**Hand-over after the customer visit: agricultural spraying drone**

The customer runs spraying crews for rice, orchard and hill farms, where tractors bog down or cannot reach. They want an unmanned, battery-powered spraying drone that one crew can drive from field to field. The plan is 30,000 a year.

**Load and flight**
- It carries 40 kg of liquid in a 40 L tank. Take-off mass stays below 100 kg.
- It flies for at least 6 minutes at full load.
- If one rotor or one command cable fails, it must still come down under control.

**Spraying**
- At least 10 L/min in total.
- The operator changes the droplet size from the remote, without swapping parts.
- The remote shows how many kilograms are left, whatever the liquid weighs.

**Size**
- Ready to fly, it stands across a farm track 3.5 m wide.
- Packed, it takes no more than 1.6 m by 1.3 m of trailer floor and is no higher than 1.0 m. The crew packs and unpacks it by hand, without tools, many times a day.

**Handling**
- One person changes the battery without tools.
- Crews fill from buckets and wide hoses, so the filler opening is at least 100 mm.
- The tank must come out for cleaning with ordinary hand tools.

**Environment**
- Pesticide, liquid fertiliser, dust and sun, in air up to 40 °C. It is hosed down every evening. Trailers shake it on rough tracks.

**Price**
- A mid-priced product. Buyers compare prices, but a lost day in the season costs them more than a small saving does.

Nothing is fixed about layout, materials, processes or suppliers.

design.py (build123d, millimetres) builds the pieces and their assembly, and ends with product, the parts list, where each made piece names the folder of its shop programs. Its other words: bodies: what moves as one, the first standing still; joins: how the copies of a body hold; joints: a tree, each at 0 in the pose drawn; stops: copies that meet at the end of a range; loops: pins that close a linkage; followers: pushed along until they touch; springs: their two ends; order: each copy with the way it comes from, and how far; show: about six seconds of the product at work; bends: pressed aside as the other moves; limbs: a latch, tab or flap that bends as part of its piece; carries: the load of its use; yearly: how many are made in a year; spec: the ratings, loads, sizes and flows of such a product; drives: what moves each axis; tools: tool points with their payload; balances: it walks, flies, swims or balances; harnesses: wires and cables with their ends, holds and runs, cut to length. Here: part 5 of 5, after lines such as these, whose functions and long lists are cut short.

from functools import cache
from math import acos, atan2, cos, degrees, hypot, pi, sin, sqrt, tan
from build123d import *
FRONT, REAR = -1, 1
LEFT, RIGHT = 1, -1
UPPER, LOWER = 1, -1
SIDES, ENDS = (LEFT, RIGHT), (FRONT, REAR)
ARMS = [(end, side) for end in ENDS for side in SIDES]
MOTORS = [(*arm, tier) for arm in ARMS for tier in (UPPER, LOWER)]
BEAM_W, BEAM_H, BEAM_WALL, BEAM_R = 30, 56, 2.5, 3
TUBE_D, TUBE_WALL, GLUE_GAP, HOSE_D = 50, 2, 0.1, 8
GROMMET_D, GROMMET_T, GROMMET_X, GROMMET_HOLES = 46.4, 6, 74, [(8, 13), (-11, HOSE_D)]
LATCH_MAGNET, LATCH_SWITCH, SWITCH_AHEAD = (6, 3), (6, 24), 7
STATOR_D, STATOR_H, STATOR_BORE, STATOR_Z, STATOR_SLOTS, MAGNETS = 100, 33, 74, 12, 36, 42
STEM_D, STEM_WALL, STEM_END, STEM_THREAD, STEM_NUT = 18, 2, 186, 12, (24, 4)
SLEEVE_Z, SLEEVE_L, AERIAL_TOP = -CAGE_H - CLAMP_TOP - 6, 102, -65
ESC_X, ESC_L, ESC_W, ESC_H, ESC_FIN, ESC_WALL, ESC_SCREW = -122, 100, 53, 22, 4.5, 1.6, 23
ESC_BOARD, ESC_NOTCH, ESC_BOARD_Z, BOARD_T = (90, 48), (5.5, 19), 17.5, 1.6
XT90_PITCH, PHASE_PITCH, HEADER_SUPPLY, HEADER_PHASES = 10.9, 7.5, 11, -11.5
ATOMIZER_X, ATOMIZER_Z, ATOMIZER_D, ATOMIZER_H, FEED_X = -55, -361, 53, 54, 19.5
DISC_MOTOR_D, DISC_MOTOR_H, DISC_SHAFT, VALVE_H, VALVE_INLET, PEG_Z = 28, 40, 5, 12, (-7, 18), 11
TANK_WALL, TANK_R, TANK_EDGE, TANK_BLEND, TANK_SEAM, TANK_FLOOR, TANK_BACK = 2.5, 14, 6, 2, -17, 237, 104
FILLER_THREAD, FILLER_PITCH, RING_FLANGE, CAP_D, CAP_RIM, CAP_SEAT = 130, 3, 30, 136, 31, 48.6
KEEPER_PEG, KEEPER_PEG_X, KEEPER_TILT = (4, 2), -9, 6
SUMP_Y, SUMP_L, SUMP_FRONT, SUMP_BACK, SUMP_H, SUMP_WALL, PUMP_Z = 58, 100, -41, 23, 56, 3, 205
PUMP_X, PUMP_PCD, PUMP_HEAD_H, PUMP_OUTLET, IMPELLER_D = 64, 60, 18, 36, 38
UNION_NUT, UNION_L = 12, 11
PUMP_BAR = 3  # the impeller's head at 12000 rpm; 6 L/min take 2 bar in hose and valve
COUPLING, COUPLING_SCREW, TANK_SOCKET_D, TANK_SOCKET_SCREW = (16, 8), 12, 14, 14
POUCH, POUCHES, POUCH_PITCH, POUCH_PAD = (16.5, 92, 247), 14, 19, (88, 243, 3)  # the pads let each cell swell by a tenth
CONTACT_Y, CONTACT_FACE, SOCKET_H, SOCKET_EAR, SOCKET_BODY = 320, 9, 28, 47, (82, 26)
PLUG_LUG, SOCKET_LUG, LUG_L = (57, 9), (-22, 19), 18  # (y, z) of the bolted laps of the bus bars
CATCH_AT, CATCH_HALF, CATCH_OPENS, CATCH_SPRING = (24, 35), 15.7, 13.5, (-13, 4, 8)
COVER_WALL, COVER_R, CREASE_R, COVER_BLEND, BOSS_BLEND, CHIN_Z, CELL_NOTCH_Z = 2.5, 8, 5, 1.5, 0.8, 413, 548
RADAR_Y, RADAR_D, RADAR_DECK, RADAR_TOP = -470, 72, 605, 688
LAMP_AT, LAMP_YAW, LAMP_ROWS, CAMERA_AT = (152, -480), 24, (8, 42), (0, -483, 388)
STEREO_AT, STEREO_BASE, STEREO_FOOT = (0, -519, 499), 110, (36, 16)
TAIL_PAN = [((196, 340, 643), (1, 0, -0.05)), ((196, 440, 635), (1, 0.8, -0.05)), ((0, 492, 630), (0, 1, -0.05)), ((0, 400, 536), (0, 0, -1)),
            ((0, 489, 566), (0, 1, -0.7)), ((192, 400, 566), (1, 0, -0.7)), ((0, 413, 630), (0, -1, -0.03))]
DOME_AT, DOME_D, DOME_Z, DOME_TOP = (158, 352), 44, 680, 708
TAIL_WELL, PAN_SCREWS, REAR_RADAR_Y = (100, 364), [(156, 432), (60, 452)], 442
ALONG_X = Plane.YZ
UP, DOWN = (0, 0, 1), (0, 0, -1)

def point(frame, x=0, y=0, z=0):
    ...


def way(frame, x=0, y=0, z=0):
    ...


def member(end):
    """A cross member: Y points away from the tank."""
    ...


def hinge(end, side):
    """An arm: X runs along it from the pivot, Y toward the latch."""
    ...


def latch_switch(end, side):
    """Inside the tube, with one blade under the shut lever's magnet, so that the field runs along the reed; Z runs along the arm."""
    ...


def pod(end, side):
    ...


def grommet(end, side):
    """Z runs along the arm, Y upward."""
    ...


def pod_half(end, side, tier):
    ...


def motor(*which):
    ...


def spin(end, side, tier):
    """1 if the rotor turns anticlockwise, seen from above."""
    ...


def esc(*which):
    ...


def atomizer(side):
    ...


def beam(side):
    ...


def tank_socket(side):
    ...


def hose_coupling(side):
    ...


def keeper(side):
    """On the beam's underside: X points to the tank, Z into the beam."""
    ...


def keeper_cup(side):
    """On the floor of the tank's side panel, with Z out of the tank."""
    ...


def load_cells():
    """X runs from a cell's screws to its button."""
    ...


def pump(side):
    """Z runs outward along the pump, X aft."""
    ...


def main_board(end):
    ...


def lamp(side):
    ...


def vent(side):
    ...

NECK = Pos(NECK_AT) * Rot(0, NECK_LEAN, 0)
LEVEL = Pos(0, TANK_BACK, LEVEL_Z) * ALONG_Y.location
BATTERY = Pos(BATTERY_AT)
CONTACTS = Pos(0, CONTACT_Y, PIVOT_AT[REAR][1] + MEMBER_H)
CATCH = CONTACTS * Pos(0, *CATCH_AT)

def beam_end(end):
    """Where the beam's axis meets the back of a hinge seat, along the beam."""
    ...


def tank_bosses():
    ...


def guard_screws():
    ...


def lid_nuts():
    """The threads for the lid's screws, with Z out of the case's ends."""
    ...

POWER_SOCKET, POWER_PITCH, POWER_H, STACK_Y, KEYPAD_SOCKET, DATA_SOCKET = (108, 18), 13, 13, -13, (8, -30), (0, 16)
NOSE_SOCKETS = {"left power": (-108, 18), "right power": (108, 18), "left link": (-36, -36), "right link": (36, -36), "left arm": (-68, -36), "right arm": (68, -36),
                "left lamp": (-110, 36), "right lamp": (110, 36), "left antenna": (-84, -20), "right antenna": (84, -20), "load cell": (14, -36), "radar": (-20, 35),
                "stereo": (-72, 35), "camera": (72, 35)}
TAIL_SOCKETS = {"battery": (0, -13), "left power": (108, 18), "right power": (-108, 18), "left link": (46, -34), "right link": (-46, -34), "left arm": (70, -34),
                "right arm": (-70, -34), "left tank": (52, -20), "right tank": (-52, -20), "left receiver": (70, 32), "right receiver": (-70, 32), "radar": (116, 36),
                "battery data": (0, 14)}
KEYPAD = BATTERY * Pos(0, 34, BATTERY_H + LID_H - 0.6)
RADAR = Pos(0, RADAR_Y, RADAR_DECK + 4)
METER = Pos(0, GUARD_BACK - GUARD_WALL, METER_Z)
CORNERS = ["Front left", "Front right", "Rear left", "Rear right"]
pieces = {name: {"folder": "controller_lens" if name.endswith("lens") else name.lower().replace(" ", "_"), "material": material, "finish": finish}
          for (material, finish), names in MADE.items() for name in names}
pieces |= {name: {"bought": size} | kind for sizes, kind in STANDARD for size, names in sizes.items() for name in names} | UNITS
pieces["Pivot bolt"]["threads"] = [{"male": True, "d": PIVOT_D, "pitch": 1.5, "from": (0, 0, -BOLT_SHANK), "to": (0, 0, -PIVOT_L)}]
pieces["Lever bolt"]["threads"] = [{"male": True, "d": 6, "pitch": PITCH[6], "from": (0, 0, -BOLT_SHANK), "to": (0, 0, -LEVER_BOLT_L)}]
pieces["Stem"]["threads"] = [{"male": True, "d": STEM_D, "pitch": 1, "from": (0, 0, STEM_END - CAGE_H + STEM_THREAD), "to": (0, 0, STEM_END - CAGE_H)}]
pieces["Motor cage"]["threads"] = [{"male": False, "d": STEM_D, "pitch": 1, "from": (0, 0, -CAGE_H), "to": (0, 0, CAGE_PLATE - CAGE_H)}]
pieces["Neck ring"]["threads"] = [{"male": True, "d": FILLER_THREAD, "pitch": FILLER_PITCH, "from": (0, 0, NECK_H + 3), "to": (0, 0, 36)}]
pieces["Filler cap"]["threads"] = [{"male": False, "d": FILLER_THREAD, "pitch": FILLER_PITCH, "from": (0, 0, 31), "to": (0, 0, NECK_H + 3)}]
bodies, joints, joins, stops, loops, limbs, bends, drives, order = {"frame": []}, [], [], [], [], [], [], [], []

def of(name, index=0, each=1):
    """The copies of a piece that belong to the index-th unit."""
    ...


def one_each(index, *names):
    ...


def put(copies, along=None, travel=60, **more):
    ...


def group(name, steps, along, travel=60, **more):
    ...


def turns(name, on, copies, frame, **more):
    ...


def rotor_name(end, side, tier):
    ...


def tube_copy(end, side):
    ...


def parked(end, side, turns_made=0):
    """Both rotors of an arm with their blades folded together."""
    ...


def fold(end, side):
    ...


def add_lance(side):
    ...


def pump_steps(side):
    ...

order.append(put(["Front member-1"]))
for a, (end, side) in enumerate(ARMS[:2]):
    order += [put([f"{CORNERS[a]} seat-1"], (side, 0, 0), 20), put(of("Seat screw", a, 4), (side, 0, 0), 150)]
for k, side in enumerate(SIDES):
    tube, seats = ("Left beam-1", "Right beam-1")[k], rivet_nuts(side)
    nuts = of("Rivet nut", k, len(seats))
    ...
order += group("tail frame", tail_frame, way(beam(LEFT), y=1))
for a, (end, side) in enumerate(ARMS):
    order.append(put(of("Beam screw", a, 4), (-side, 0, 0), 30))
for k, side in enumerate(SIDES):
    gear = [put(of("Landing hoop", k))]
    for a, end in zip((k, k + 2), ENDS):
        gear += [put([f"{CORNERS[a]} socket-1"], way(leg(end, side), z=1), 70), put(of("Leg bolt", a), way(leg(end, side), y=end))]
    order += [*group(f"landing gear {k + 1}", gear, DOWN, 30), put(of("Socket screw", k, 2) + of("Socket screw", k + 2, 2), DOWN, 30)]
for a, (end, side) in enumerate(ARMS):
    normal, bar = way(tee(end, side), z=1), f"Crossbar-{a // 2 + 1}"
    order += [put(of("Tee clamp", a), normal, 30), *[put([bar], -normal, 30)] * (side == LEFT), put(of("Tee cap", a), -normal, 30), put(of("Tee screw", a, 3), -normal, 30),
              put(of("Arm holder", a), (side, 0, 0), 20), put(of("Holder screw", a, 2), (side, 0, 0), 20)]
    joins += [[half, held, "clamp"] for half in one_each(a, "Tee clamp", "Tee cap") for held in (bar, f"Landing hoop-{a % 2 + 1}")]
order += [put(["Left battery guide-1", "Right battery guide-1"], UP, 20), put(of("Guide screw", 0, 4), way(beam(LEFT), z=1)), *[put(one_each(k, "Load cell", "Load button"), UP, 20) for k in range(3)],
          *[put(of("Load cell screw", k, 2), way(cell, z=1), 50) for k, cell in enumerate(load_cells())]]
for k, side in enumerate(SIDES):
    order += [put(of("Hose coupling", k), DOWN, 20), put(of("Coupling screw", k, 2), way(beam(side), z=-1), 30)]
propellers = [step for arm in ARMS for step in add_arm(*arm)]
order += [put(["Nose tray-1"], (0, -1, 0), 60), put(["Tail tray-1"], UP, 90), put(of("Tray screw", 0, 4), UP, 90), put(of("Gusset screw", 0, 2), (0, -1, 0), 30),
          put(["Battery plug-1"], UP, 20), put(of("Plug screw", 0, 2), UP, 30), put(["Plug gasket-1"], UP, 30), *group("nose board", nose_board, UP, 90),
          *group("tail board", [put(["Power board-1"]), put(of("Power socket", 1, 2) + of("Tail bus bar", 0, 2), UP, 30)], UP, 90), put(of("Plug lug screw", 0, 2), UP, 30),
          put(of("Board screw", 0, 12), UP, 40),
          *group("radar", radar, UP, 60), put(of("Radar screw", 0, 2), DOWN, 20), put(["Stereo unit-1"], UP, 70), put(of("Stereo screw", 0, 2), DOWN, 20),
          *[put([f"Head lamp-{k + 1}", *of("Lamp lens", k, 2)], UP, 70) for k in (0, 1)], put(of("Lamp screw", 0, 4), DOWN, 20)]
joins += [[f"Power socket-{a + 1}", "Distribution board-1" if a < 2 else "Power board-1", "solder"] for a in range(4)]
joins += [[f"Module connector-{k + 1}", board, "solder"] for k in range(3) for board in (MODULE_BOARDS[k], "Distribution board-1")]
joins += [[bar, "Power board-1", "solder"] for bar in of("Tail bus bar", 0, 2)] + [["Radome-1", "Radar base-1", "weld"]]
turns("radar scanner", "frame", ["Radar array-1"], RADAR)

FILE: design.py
turns("camera tilt", "frame", ["Camera head-1"], Pos(CAMERA_AT) * ALONG_X.location, range=[0, 90])
drives += [{"joint": "radar scanner", "by": ["Radar motor-1", "Radar array-1"], "rated": 0.03, "peak": 0.06, "speed": 5400},
           {"joint": "camera tilt", "by": ["Camera mount-1", "Camera head-1"], "rated": 0.05, "peak": 0.1, "speed": 90}]

# Propellers, lances, antennas and pod covers
order += propellers
for k, side in enumerate(SIDES):
    add_lance(side)
    bodies[f"{CORNERS[k].lower()} arm"] += one_each(k, "Antenna sleeve", "Aerial")
    joins += [[*one_each(k, "Antenna sleeve", held), "glue"] for held in ("Stem", "Aerial")]
    order += group(f"antenna {k + 1}", [put(of("Antenna sleeve", k)), put(of("Aerial", k), way(pod(FRONT, side), z=1), 110)], way(pod(FRONT, side), z=-1))
order += [put(of(name, m, each), way(pod_half(*which), y=1), 90) for name, each in (("Pod cover", 1), ("Pod screw", 2)) for m, which in enumerate(MOTORS)]

# Nose and tail covers
chin = [put(["Chin cover-1"]), put(["Camera mount-1", "Camera head-1"], DOWN, 20), put(of("Camera screw", 0, 2), UP, 50)]
nose = [put(["Nose cover-1"]), *[put(of(name, k), way(vent(side), z=s), 20) for k, side in enumerate(SIDES) for name, s in (("Vent grille", 1), ("Vent membrane", -1))]]
pan = [put(["Tail pan-1"]), put(["Rear radar-1"], DOWN, 20), put(of("Rear radar screw", 0, 2), UP, 110)]
tail = [put(["Tail cover-1"]), put(of("Satellite receiver", 0, 2), UP, 20), put(of("Antenna dome", 0, 2), UP, 40)]
order += [*group("chin", chin, DOWN, 40), put(of("Chin screw", 0, 4), DOWN), *group("nose", nose, UP, 260), put(of("Nose screw", 0, 2), UP, 90),
          *group("pan", pan, DOWN, 60, path=[[0, 0, -72], [0, 100, 0]]), put(of("Pan screw", 0, 4), DOWN, 50), *group("tail", tail, UP), put(of("Cover screw", 0, 4), UP, 70)]
joins += [[c, "Nose cover-1", how] for name, how in (("Vent grille", "weld"), ("Vent membrane", "glue")) for c in of(name, 0, 2)]
joins += [[c, "Tail cover-1", "glue"] for name in ("Satellite receiver", "Antenna dome") for c in of(name, 0, 2)]

# Tank, with its pumps; its sockets are soldered outside the beams, and then screwed on
for k, side in enumerate(SIDES):
    order += [put(of("Tank socket", k), (-side, 0, 0), 50), put(of("Flange screw", k, 2), (-side, 0, 0), 30)]
feet = ["Front foot-1", *of("Tank foot", 0, 2)]
guard = [put(["Splash guard-1"]), put(["Flow meter-1"], (0, -1, 0), 170), put(of("Meter screw", 0, 2), (0, 1, 0), 20)]
tank = [put(["Tank-1"]), *[put(of("Tank boss", k), way(p, z=1), 20) for k, p in enumerate(tank_bosses())], put(["Neck ring-1"], way(NECK, z=1), 40),
        *[put(of("Keeper cup", k), way(keeper_cup(side), z=1), 30) for k, side in enumerate(SIDES)], put(["Sump-1", *feet], DOWN, 20), *pump_steps(LEFT), *pump_steps(RIGHT), put(["Strainer-1"], (0, 1, 0), 70),
        put(["Level sensor-1"], (0, 1, 0), 20), put(of("Level screw", 0, 2), (0, 1, 0), 20),
        *group("guard", guard, (0, 1, 0), 130), *[put([f"Guard screw-{k + 1}"], way(p, z=1), 20) for k, p in enumerate(guard_screws())]]
order += [*group("tank", tank, UP, 560), *group("cap", [put(["Filler cap-1"]), put(["Cap gasket-1"], way(NECK, z=-1), 30), put(["Vent valve-1"], way(NECK, z=1), 20)], way(NECK, z=1), 40)]
for k, side in enumerate(SIDES):  # a keeper goes in nose first, and swings up onto its peg
    heel, tilted = keeper(side) * Pos(BEAM_W / 2 - BEAM_R, 0, 0), keeper(side) * Rot(0, -KEEPER_TILT, 0)
    order += [put(of("Tank keeper", k), way(tilted, x=-1), 70, turn={"at": list(point(heel)), "axis": list(way(heel, y=-1)), "angle": KEEPER_TILT}),
              put(of("Keeper screw", k, 2), way(heel, z=-1), 20)]
joins.append(["Vent valve-1", "Filler cap-1", "snap"])
joins += [["Neck ring-1", "Tank-1", "weld"], ["Sump-1", "Tank-1", "weld"], ["Cap gasket-1", "Filler cap-1", "press"], *[[c, "Tank-1", "weld"] for c in of("Tank boss", 0, 6)],
          *[[c, "Tank-1", "weld"] for c in feet + of("Keeper cup", 0, 2)], *[[*pair, "rests"] for pair in zip(feet, of("Load button", 0, 3))]]
turns("filler cap", "frame", ["Filler cap-1", "Cap gasket-1", "Vent valve-1"], NECK, type="screw", pitch=FILLER_PITCH, range=[0, 2160], comes_out=True)

# Battery
cells, cell_pads, links, poles = of("Pouch cell", 0, POUCHES), of("Cell pad", 0, POUCHES + 1), of("Cell link", 0, POUCHES - 1), of("Pack pole", 0, 2)
bars, plates, case_nuts, lid_screws = of("Battery bus bar", 0, 2), of("Heat plate", 0, 2), of("Lid nut", 0, 4), of("Lid screw", 0, 4)
# The tabs are soldered with a hot bar, and the pins from above, before the stack goes into its case
stack = [put(cells[:1]), put(cell_pads[:1], (-1, 0, 0), 20), *[put([c], (1, 0, 0), 20) for pair in zip(cell_pads[1:], cells[1:]) for c in pair], put(cell_pads[-1:], (1, 0, 0), 20),
         put(["Tab carrier-1"], UP, 20), put(links + poles, UP, 20), *group("pack board", [put(["Battery board-1"]), put(plates, UP, 20), put(bars, UP, 60)], UP, 20), put(of("Carrier screw", 0, 3), UP, 20)]
lid = [put(["Battery lid-1"]), put(["Battery handle-1", "Battery keypad-1", "Catch spring-1"], UP, 20), put(of("Handle screw", 0, 2), UP)]
pack = [put(["Battery case-1"]), put(["Battery foot-1"], DOWN, 30), *[put([c], way(p, z=1), 20) for c, p in zip(case_nuts, lid_nuts())], *group("cell stack", stack, UP, 330),
        put(["Battery socket-1"], (0, 1, 0), 30), put(of("Socket lug screw", 0, 2), UP, 20), *group("battery lid", lid, UP, 60), *[put([c], way(p, z=1), 20) for c, p in zip(lid_screws, lid_nuts())],
        put(of("Contact screw", 0, 2), DOWN, 30), put(["Tongue floor-1"], DOWN, 20, path=[[0, 0, -20], [0, 60, 0]])]
order += [*group("battery", pack, UP, 370), put(["Battery catch-1"], UP, 40, turn={"at": list(point(CATCH)), "axis": [1, 0, 0], "angle": 12}), put(["Catch pin-1"], (1, 0, 0), 42)]
joins += [["Battery keypad-1", "Battery lid-1", "glue"], ["Catch pin-1", "Battery lid-1", "press"], *[[c, "Battery case-1", "crimp"] for c in case_nuts]]
joins += [[c, cells[max(k - 1, 0)], "glue"] for k, c in enumerate(cell_pads)] + [[link, cells[k + n], "solder"] for k, link in enumerate(links) for n in (0, 1)]
joins += [[poles[0], cells[-1], "solder"], [poles[1], cells[0], "solder"], *[[c, "Battery board-1", "solder"] for c in links + poles + bars], *[[c, "Battery board-1", "glue"] for c in plates]]
joins += [[c, "Battery case-1", "glue"] for c in ("Battery foot-1", "Battery lid-1", "Tongue floor-1", *cells, *plates)] + [["Tongue floor-1", "Battery lid-1", "glue"]]  # an elastic sealant
turns("battery", "frame", [*cells, *cell_pads, *links, *poles, *bars, *plates, *case_nuts, *lid_screws, "Tab carrier-1", "Tongue floor-1", "Catch pin-1", "Catch spring-1", *of("Carrier screw", 0, 3),
                           *[c for name in ("Handle screw", "Contact screw", "Socket lug screw") for c in of(name, 0, 2)],
                           *[f"Battery {c}-1" for c in ("case", "foot", "board", "socket", "lid", "handle", "keypad")]],
      BATTERY, type="slide", range=[0, 370], comes_out=True, holds_by="hand", after={"battery catch": CATCH_OPENS})  # lifted by its handle, it drops back into its catch
turns("battery catch", "battery", ["Battery catch-1"], CATCH * ALONG_X.location, range=[0, CATCH_OPENS])
stops.append({"joint": "battery", "at": 0, "between": ["Battery socket-1", "Battery plug-1"]})
stops += [{"joint": "battery catch", "at": at, "between": ["Battery catch-1", other]} for at, other in ((0, "Battery plug-1"), (CATCH_OPENS, "Battery lid-1"))]
springs = [{"copy": "Catch spring-1", "from": ["battery", list(point(CATCH, 0, *CATCH_SPRING[:2]))], "to": ["battery catch", list(point(CATCH, 0, CATCH_SPRING[0], sum(CATCH_SPRING[1:])))]}]

# ---------------------------------------------------------------- wiring
# 52.2 V, 58.8 V charged: cells, copper links, management board with switch and six 125 A fuses, bus bars, blade plug, power board; 232 A in a loaded hover, 616 A at the peak.
#   Rear controllers from the power board; front ones by two AWG8 trunks on 8 mm bullets, each fused at 125 A, and the distribution board.
#   Each controller behind its own 60 A fuse: 29 A, and 77 A for seconds, on AWG10.
#   Each motor from its controller by three short AWG12 leads: 33 A, and 95 A for seconds; sensorless, with no encoder or brake.
#   Each pump and each disc motor behind its own 3 A fuse on the power board; the spray module sets their speed through the trunk.
# 12 V, from separately fused converters on the distribution board:
#   FLIGHT, 1 A, from either of two converters: avionics and radio modules, and nothing outside the board.
#   NAV, 3 A: both radars, receivers, stereo unit and camera. LIGHT, 3 A: lamps.
#   WET, 1 A: spray module, valves, load cells, flow meter and level sensor.
# CAN 1 commands the four upper rotors and CAN 2 the four lower ones, so that either leaves a balanced aircraft; each controller ends its branch with 240 ohm.
# CAN 3 joins radars, stereo unit, receivers and battery to the avionics module, CAN 4 the load cells and gauges to the spray module; both have 120 ohm at nose and tail.
# Each arm's latch switch is read by its upper controller; the motors don't start until all four are closed.
# Signal plugs are packed with silicone grease, and a 52 V pin stands at the end of its socket, beside a ground.
# The aircraft has no stop button: the battery's key cuts the supply, and the remote stops the motors.

HANDS = {LEFT: "left", RIGHT: "right"}
HOVER_AMPS, PHASE_AMPS, SPRAY_AMPS = 29, 33, 1.9
HOSE = {"kind": "clear PU hose 8x5", "d": HOSE_D, "from": "inlet", "to": "outlet"}
COLOURS = {"+12V": "orange", "+3V3": "orange", "SPRA": "red", "GND": "black", "PUMP": "blue", "DISC": "violet", "VALV": "grey", "LATC": "green"}
harnesses = []


def spot(frame, *at):
    return list(point(frame, *at))


def hold(frame, at, along, **more):
    return {"at": spot(frame, *at), "along": list(way(frame, *along)), **more}


def terminal(copy, by, frame, at, out, row=None, **more):
    return {"on": copy, "by": by, "at": spot(frame, *at), "out": list(way(frame, *out)), **({"row": list(way(frame, *row))} if row else {}), **more}


def board_socket(end, name, **more):
    board, sockets = ("Distribution board-1", NOSE_SOCKETS) if end == FRONT else ("Power board-1", TAIL_SOCKETS)
    return {"board": board, "ref": f"J{list(sockets).index(name) + 1}", "keyed": "by the length of the lead", **more}


def inboard(end, side, x, y, z):
    """A place in a cross member's sizes, on one side."""
    return spot(member(end), end * side * x, y, z)


def power_plug(end, side, k):
    """The outer pair of contacts takes the trunk, the other two an arm's controllers."""
    at = (end * side * (POWER_SOCKET[0] + k * POWER_PITCH), POWER_SOCKET[1], BOARD_T + POWER_H)
    by, more = ("bullet", {"amps": 170, "mm2": 10, "pitch": XT90_PITCH, "keyed": "plus is a socket, minus a pin"}) if k == 1 else ("XT90", {"amps": 90, "keyed": "both carry the same supply"})
    return terminal(f"Power socket-{ARMS.index((end, side)) + 1}", by, main_board(end), at, UP, (0, 1, 0), fitted_in_place=True, **more)


def sleeved(*via):
    return {"via": list(via), "cover": "sleeve"}


def can(number):
    return [f"CAN{number}H", f"CAN{number}L"]


def pair(nets, start, end, first=1, last=1):
    """A screened twisted pair, from pin first of one plug and pin last of the other."""
    cores = [[net, str(first + k), str(last + k), colour, 0.02] for k, (net, colour) in enumerate(zip(nets, ("yellow", "white")))]
    return [{"kind": "2x0.08 screened twisted pair", "d": 2, "from": start, "to": end, "cores": cores}]


def signals(nets, start, end, first=1, amps=0.3, gauge=24, last=1):
    """Thin wires from pin first of one plug to pin last of the other, and onward."""
    return [[net, f"{start}.{first + k}", f"{end}.{last + k}", f"AWG{gauge} silicone {COLOURS.get(net[:4], 'white')}", amps if net[:4] in ("+12V", "SPRA", "GND", "LAMP", "VALV") else 0.02]
            for k, net in enumerate(nets)]


def supply(start, end, gauge, amps):
    return [[net, f"{start}.{k}", f"{end}.{k}", f"AWG{gauge} silicone {colour}", amps] for k, net, colour in ((1, "VBAT", "red"), (2, "GND", "black"))]


def wire_arm(end, side):
    a, n = ARMS.index((end, side)), SIDES.index(side) + 1
    tip, near = pod(end, side), lambda *at: inboard(end, side, *at)
    ends = {"board": board_socket(end, f"{HANDS[side]} arm", fitted_in_place=True)}
    holds = {"fan": {"at": near(80, 28, -10), "along": [side, 0, 0]}, "seal": hold(grommet(end, side), (0, GROMMET_HOLES[0][0], GROMMET_T / 2), UP, by=f"Arm grommet-{a + 1}"),
             "stem": hold(tip, (-60, 0, 8), (1, 0, 0)), "mouth": hold(tip, (22, 0, 0), (1, 0, 0))}
    runs = [["fan", 330 if end == FRONT else 336, near(48, 28, -10), near(24, 8, -2), near(48, -10, 3), near(110, -6, 8), near(162, 2, 12), spot(hinge(end, side), -6, 24, end * side * 8), "seal"],
            sleeved("seal", 612, "stem"), ["stem", 90, spot(tip, -15, 0, 14), "mouth"], ["board", 100, near(86, 60, 12), near(102, 38, -4), "fan"]]
    wires, cables = [], []
    for k, tier in enumerate((UPPER, LOWER)):
        m, half, case = 2 * a + k + 1, pod_half(end, side, tier), esc(end, side, tier) * Pos(ESC_L / 2 + 2, 0, 0)
        header = lambda by, y, z, row=1, **more: terminal(f"Controller socket-{m}", by, case, (0, y, z), (1, 0, 0), (0, row, 0), **more)
        ends |= {f"feed {k}": power_plug(end, side, -k), f"power {k}": header("XT90", HEADER_SUPPLY, 12.5, row=-1, fitted_in_place=True), f"command {k}": header("JST PH 2", -4, 4.5, fitted_in_place=True, keyed="by colour")}
        runs += [[f"feed {k}", 140, near(108, 90, 30), near(110, 46, 0), "fan"], ["mouth", 165, spot(half, 54, 20, -6), spot(half, 25, 44, -11), f"power {k}"], ["mouth", 160, spot(half, 44, 20, 6), spot(half, 20, 35, 8), f"command {k}"]]
        wires += supply(f"feed {k}", f"power {k}", 10, HOVER_AMPS)
        cables += pair(can(k + 1), "board", f"command {k}", 1 + 2 * k)
        harnesses.append({"name": f"Motor {m}", "after": f"Controller screw-{2 * m}",
                          "ends": {"bridge": header("bullet", HEADER_PHASES, 12.5, pitch=PHASE_PITCH, mm2=6, amps=120), "coils": terminal(f"Stator-{m}", "lead", motor(end, side, tier), (0, 45, STATOR_Z - 3), DOWN, (1, 0, 0), pitch=5)},
                          "runs": [["bridge", 85, "coils"]],
                          "wires": [[f"PHASE_{p}", f"bridge.{pin}", f"coils.{pin}", f"AWG12 silicone {c}", PHASE_AMPS] for pin, p, c in zip((1, 2, 3), "UVW", ("blue", "yellow", "orange"))]})
        if tier == UPPER:
            reed = terminal(f"Latch switch-{a + 1}", "lead", latch_switch(end, side), (TUBE_D / 2 - TUBE_WALL - 3, 0, LATCH_SWITCH[1]), UP, (0, 1, 0), pitch=1.4)
            harnesses.append({"name": f"{CORNERS[a]} latch", "after": f"Controller screw-{2 * m}", "ends": {"reed": reed, "input": header("JST GH 2", -16, 4.2)},
                              "runs": [["reed", 755, spot(half, -200, 0, 18), spot(half, 22, 0, 18), spot(half, 42, 20, 16), spot(half, 20, 35, 14), "input"]],
                              "wires": signals(["LATCH", "GND"], "input", "reed", amps=0.02, gauge=28)})
    down = [spot(tip, -20, 4, -8), spot(tip, -2, 4, -50), spot(tip, -2, 4, -STEM_END)]
    if end == FRONT:
        ends |= {"radio": board_socket(end, f"{HANDS[side]} antenna", exit=[0, 1, 0]), "aerial": terminal(f"Aerial-{n}", "lead", tip, (0, 0, SLEEVE_Z + AERIAL_TOP), UP, after=f"@antenna {n}")}
        runs += [["radio", 85, near(104, 44, -6), "fan"], ["stem", 260, *down, "aerial"]]
        cables.append({"kind": "coax RG178", "d": 1.8, "from": "radio", "to": "aerial"})
    else:
        lead = lambda copy, *at: terminal(copy, "lead", atomizer(side), at, UP, (0, 1, 0), after=f"@atomizer {n}")
        ends |= {"disc": lead(f"Atomizer motor-{n}", -10, 0, DISC_MOTOR_H + 2.5), "valve": lead(f"Valve-{n}", 1, 0, ATOMIZER_H + VALVE_H)}
        holds["lance"] = hold(tip, (-32, 4, -250), (0.4, 0, 1))
        runs += [sleeved("stem", 305, *down, "lance"), ["lance", 92, spot(atomizer(side), -10, 0, ATOMIZER_H + 17), "disc"], ["lance", 56, "valve"]]
        wires += signals(["+12V_WET", f"VALVE{n}"], "board", "valve", 6, 0.2) + signals([f"DISC{n}", "GND", f"SPRAY{n}"], "board", "disc", 8, SPRAY_AMPS)
    harnesses.append({"name": f"{CORNERS[a]} arm", "after": "Board screw-12", "ends": ends, "holds": holds, "runs": runs, "wires": wires, "cables": cables})


def wire_side(side):
    """The trunk in a beam, the tank's leads behind their plug, and the three hoses."""
    n, hand, tube = SIDES.index(side) + 1, HANDS[side], beam(side)
    wet, pump_nets = ["+12V_WET", "GND"], [f"PUMP{n}", "GND", f"SPRAY{n + 2}"]
    ends = {"tank board": board_socket(REAR, f"{hand} tank", fitted_in_place=True), "cell": terminal(f"Load cell-{n + 1}", "lead", load_cells()[n], (14, 0, 0), DOWN, (0, 1, 0), pitch=1.4, fitted_in_place=True),
            "tank": terminal(f"Tank socket-{n}", "solder", tank_socket(side), (0, 0, -4), DOWN, (0, 1, 0), pitch=1.4, fitted_in_place=True)}
    holds, runs = {"branch": hold(tube, (0, 200, 0), (0, 1, 0))}, [["branch", 70, "cell"], ["branch", 100, "tank"], ["tank board", 110, "tail fan"]]
    for end, name, length in zip(ENDS, ("nose", "tail"), (552, 200)):
        ends |= {f"{name} power": power_plug(end, side, 1), f"{name} link": board_socket(end, f"{hand} link", fitted_in_place=True)}
        holds[f"{name} fan"] = {"at": inboard(end, side, 124, 20, -5), "along": [0, end, 0]}
        runs += [sleeved(f"{name} fan", length, inboard(end, side, 140, -3, -12), inboard(end, side, 162, -6, -12), spot(tube, 0, beam_end(end), 0), spot(tube, 0, beam_end(end) - 50 * end, 0), "branch"),
                 [f"{name} power", 130, f"{name} fan"], [f"{name} link", 130, inboard(end, side, 80, 56, 24), f"{name} fan"]]
    wires = supply("tail power", "nose power", 8, 2 * HOVER_AMPS)
    wires += signals(["+12V_NAV" if side == LEFT else "+12V_WET", f"PUMP{n}", f"DISC{n}", f"VALVE{n}", "GND"], "nose link", "tail link", amps=0.7)
    wires += signals(wet, "tank board", "cell") + signals(wet, "tank board", "tank", 5) + signals(pump_nets, "tank board", "tank", 9, SPRAY_AMPS, last=5)
    cables = pair(can(n), "nose link", "tail link", 6, 6) + pair(can(n + 2), "nose link", "tail link", 8, 8) + pair(can(4), "tank board", "cell", 3, 3) + pair(can(4), "tank board", "tank", 7, 3)
    harnesses.append({"name": f"{hand.title()} trunk", "after": "Board screw-12", "ends": ends, "holds": holds, "runs": runs, "wires": wires, "cables": cables})

    gauge = terminal("Flow meter-1", "lead", METER, (30, -30, -25), DOWN, (1, 0, 0)) if side == LEFT else terminal("Level sensor-1", "lead", LEVEL, (0, 0, 14), UP, (1, 0, 0))
    harnesses.append({"name": f"{hand.title()} pump", "after": "@tank",
                      "ends": {"plug": terminal(f"Tank socket-{n}", "push-pull 8", tank_socket(side), (0, 0, 11), UP), "gauge": gauge,
                               "pump": terminal(f"Pump motor-{n}", "lead", pump(side), (22.3, 0, 44), (1, 0, 0), UP)},
                      "holds": {"branch": hold(Pos(), (side * 44, 122, 350), UP)},
                      "runs": [sleeved("plug", 240, [side * 60, 122, 480], "branch", 190, [side * 86, 124, 243], "pump"), ["branch", 48 if side == LEFT else 105, "gauge"]],
                      "wires": signals(wet, "plug", "gauge") + signals(pump_nets, "plug", "pump", 5, SPRAY_AMPS), "cables": pair(can(4), "plug", "gauge", 3, 3)})

    port = lambda z: terminal("Flow meter-1", "fitting", METER, (side * 66, -32, 37 * z), (0, 0, z))
    coupling = lambda out, **more: terminal(f"Hose coupling-{n}", "fitting", hose_coupling(side) * Pos(0, 0, COUPLING[1]), Vector(out) * COUPLING[0], out, **more)
    hose = lambda name, after, inlet, outlet, *via, **more: harnesses.append(
        {"name": f"{hand.title()} {name} hose", "after": after, "cables": [HOSE], "ends": {"inlet": inlet, "outlet": outlet}, "runs": [["inlet", *via, "outlet"]], **more})
    tip, low = pod(REAR, side), lambda x, y: spot(hinge(REAR, side), x, y, -side * 12)
    hose("pump", "Level screw-2", terminal(f"Hose union-{n}", "fitting", pump(side), (PUMP_OUTLET + UNION_L, 0, PUMP_HEAD_H / 2), (1, 0, 0)), port(-1), 185)
    hose("tank", "Meter screw-2", port(1), coupling((0, -1, 0), after="@tank"), 172, [side * 74, 144, 480], [side * 118, 157, 520])
    hose("arm", "Board screw-12", coupling(UP), terminal(f"Valve-{n}", "fitting", atomizer(side), (FEED_X + VALVE_INLET[0], 0, ATOMIZER_H + VALVE_INLET[1]), UP, after=f"@atomizer {n}"),
         372, [side * 180, 196, 474], [side * 186, 240, 490], inboard(REAR, side, 203, -52, -32), low(-26, 16), low(-2, 28), "seal", 965, spot(tip, -120, 0, -10), spot(tip, -30, 0, 0), spot(tip, 1, -2, -50), spot(tip, 1, -2, -STEM_END),
         holds={"seal": hold(grommet(REAR, side), (0, GROMMET_HOLES[1][0], GROMMET_T / 2), UP, by=f"Arm grommet-{n + 2}")})


def wire_unit(copy, end, socket, nets, frame, at, out, after, *via, amps=0.3):
    harnesses.append({"name": f"{('Nose', 'Tail')[end == REAR]} {socket}", "after": after, "runs": [sleeved("unit", *via, "board")],
                      "wires": signals(nets[:2], "board", "unit", amps=amps), "cables": pair(nets[2:], "board", "unit", 3, 3) if nets[2:] else [],
                      "ends": {"board": board_socket(end, socket), "unit": terminal(copy, "lead", frame, at, out, (1, 0, 0) if not out[0] else (0, 1, 0))}})


nav = ["+12V_NAV", "GND", *can(3)]
for side in SIDES:
    n, hand = SIDES.index(side) + 1, HANDS[side]
    for end in ENDS:
        wire_arm(end, side)
    wire_side(side)
    wire_unit(f"Head lamp-{n}", FRONT, f"{hand} lamp", ["+12V_LIGHT", "LAMP"], lamp(side), (0, 18, 36), (0, 1, 0), "Lamp screw-4", 70, amps=0.5)
    wire_unit(f"Satellite receiver-{n}", REAR, f"{hand} receiver", nav, Pos(side * DOME_AT[0], DOME_AT[1], DOME_Z), (0, 0, 0), DOWN, "Pan screw-4", 205, [side * 140, 390, 655], [side * 84, 440, 650])
wire_unit("Load cell-1", FRONT, "load cell", ["+12V_WET", "GND", *can(4)], load_cells()[0], (-7, 0, 12), (-1, 0, 0), "Board screw-12", 115, spot(member(FRONT), 0, 4, 38), spot(member(FRONT), 8, 40, 8))
wire_unit("Radar motor-1", FRONT, "radar", nav, RADAR, (0, 0, 0), DOWN, "Radar screw-2", 160, [4, RADAR_Y + 36, 494], amps=1.3)
wire_unit("Stereo unit-1", FRONT, "stereo", nav, Pos(STEREO_AT), (52, 6, 0), (0, 1, 0), "Stereo screw-2", 115)
wire_unit("Camera mount-1", FRONT, "camera", ["+12V_NAV", "GND", "USB_DP", "USB_DM"], Pos(CAMERA_AT), (0, 12, CHIN_Z - CAMERA_AT[2]), UP, "Chin screw-4", 178, [0, RADAR_Y, 460], [-4, RADAR_Y + 36, 488])
wire_unit("Rear radar-1", REAR, "radar", nav, Pos(0, REAR_RADAR_Y, TAIL_PAN[3][0][2]), (0, 0, 0), UP, "Pan screw-4", 270, [60, 468, 558], [150, 462, 560], [161, 467, 576], [145, 470, 605])
harnesses.append({"name": "Battery key", "after": "Battery socket-1", "runs": [["key", 160, "board"]], "wires": signals(["+3V3", "GND", "BUTTON", "GAUGE"], "board", "key", amps=0.02),
                  "ends": {"board": {"board": "Battery board-1", "ref": "J3"}, "key": terminal("Battery keypad-1", "lead", KEYPAD, (0, 0, 0), DOWN, (1, 0, 0))}})
harnesses.append({"name": "Battery data", "after": "Socket lug screw-2", "runs": [["socket", 90, "board"]], "cables": pair(can(3), "board", "socket"),
                  "ends": {"board": {"board": "Battery board-1", "ref": "J4"}, "socket": terminal("Battery socket-1", "lead", CONTACTS, (0, -SOCKET_BODY[1] / 2, 16), (0, -1, 0), (1, 0, 0))}})
harnesses.append({"name": "Tail battery data", "after": "Board screw-12", "runs": [["plug", 105, "board"]], "cables": pair(can(3), "board", "plug"),
                  "ends": {"board": board_socket(REAR, "battery data"), "plug": terminal("Battery plug-1", "lead", CONTACTS, (0, PLUG_LUG[0], 2.2), (0, 1, 0), (1, 0, 0))}})


def spray_line(side):
    """The vented tank feeds the pump's eye without pressure; from the impeller on, the line bears the pump's head."""
    flow = lambda bar, start, end, bore: {"of": "water", "bar": bar, "in": start, "out": end, "bore": bore}
    eye = spot(pump(side), -5.4, 0, -6)
    return [flow(0, [0, SUMP_Y + SUMP_FRONT / 2, TANK_FLOOR + 12], eye, 4),
            flow(PUMP_BAR, eye, spot(pump(side), PUMP_OUTLET + UNION_L - 2, 0, PUMP_HEAD_H / 2), 4),
            flow(PUMP_BAR, *[spot(METER, side * 66, -32, z) for z in (-35, 35)], 4)]


def running(turns_made):
    """Rotors, pumps, discs and radar after so many turns of the rotors."""
    move = {rotor_name(*m): 360 * turns_made * spin(*m) * m[2] for m in MOTORS}
    return move | {f"{side} {what}": 720 * turns_made for side in ("left", "right") for what in ("spray disc", "pump")} | {"radar scanner": 180 * turns_made}


product = {
    "name": "Agricultural spraying drone",
    "yearly": 30000,
    "pieces": pieces,
    "bodies": bodies,
    "joins": joins,
    "joints": joints,
    "stops": stops,
    "loops": loops,
    "limbs": limbs,
    "bends": bends,
    "springs": springs,
    "followers": [{"joint": jaw["name"], "between": [jaw["of"], tube_copy(*arm)], "toward": -1} for jaw, arm in zip(limbs, ARMS)],
    "drives": drives,
    "order": order,
    "harnesses": harnesses,
    "balances": True,
    "tools": [{"on": "Tank-1", "at": [0, -45, 520], "payload_kg": 40}],
    "carries": [{"on": ["Tank-1"], "newtons": 400}],
    "spec": {"grams": 56000, "volts": 52.2, "watts": 12000, "flows": [flow for side in SIDES for flow in spray_line(side)]},
    "show": [{"move": running(1), "seconds": 0.75}, {"move": running(5) | {"camera tilt": 60}, "seconds": 2.5, "steady": True},
             {"move": {name: angle for arm in ARMS for name, angle in parked(*arm, 5).items()}, "seconds": 0.75},
             *[{"move": fold(end, LEFT) | fold(end, RIGHT), "seconds": 1} for end in ENDS]],
}
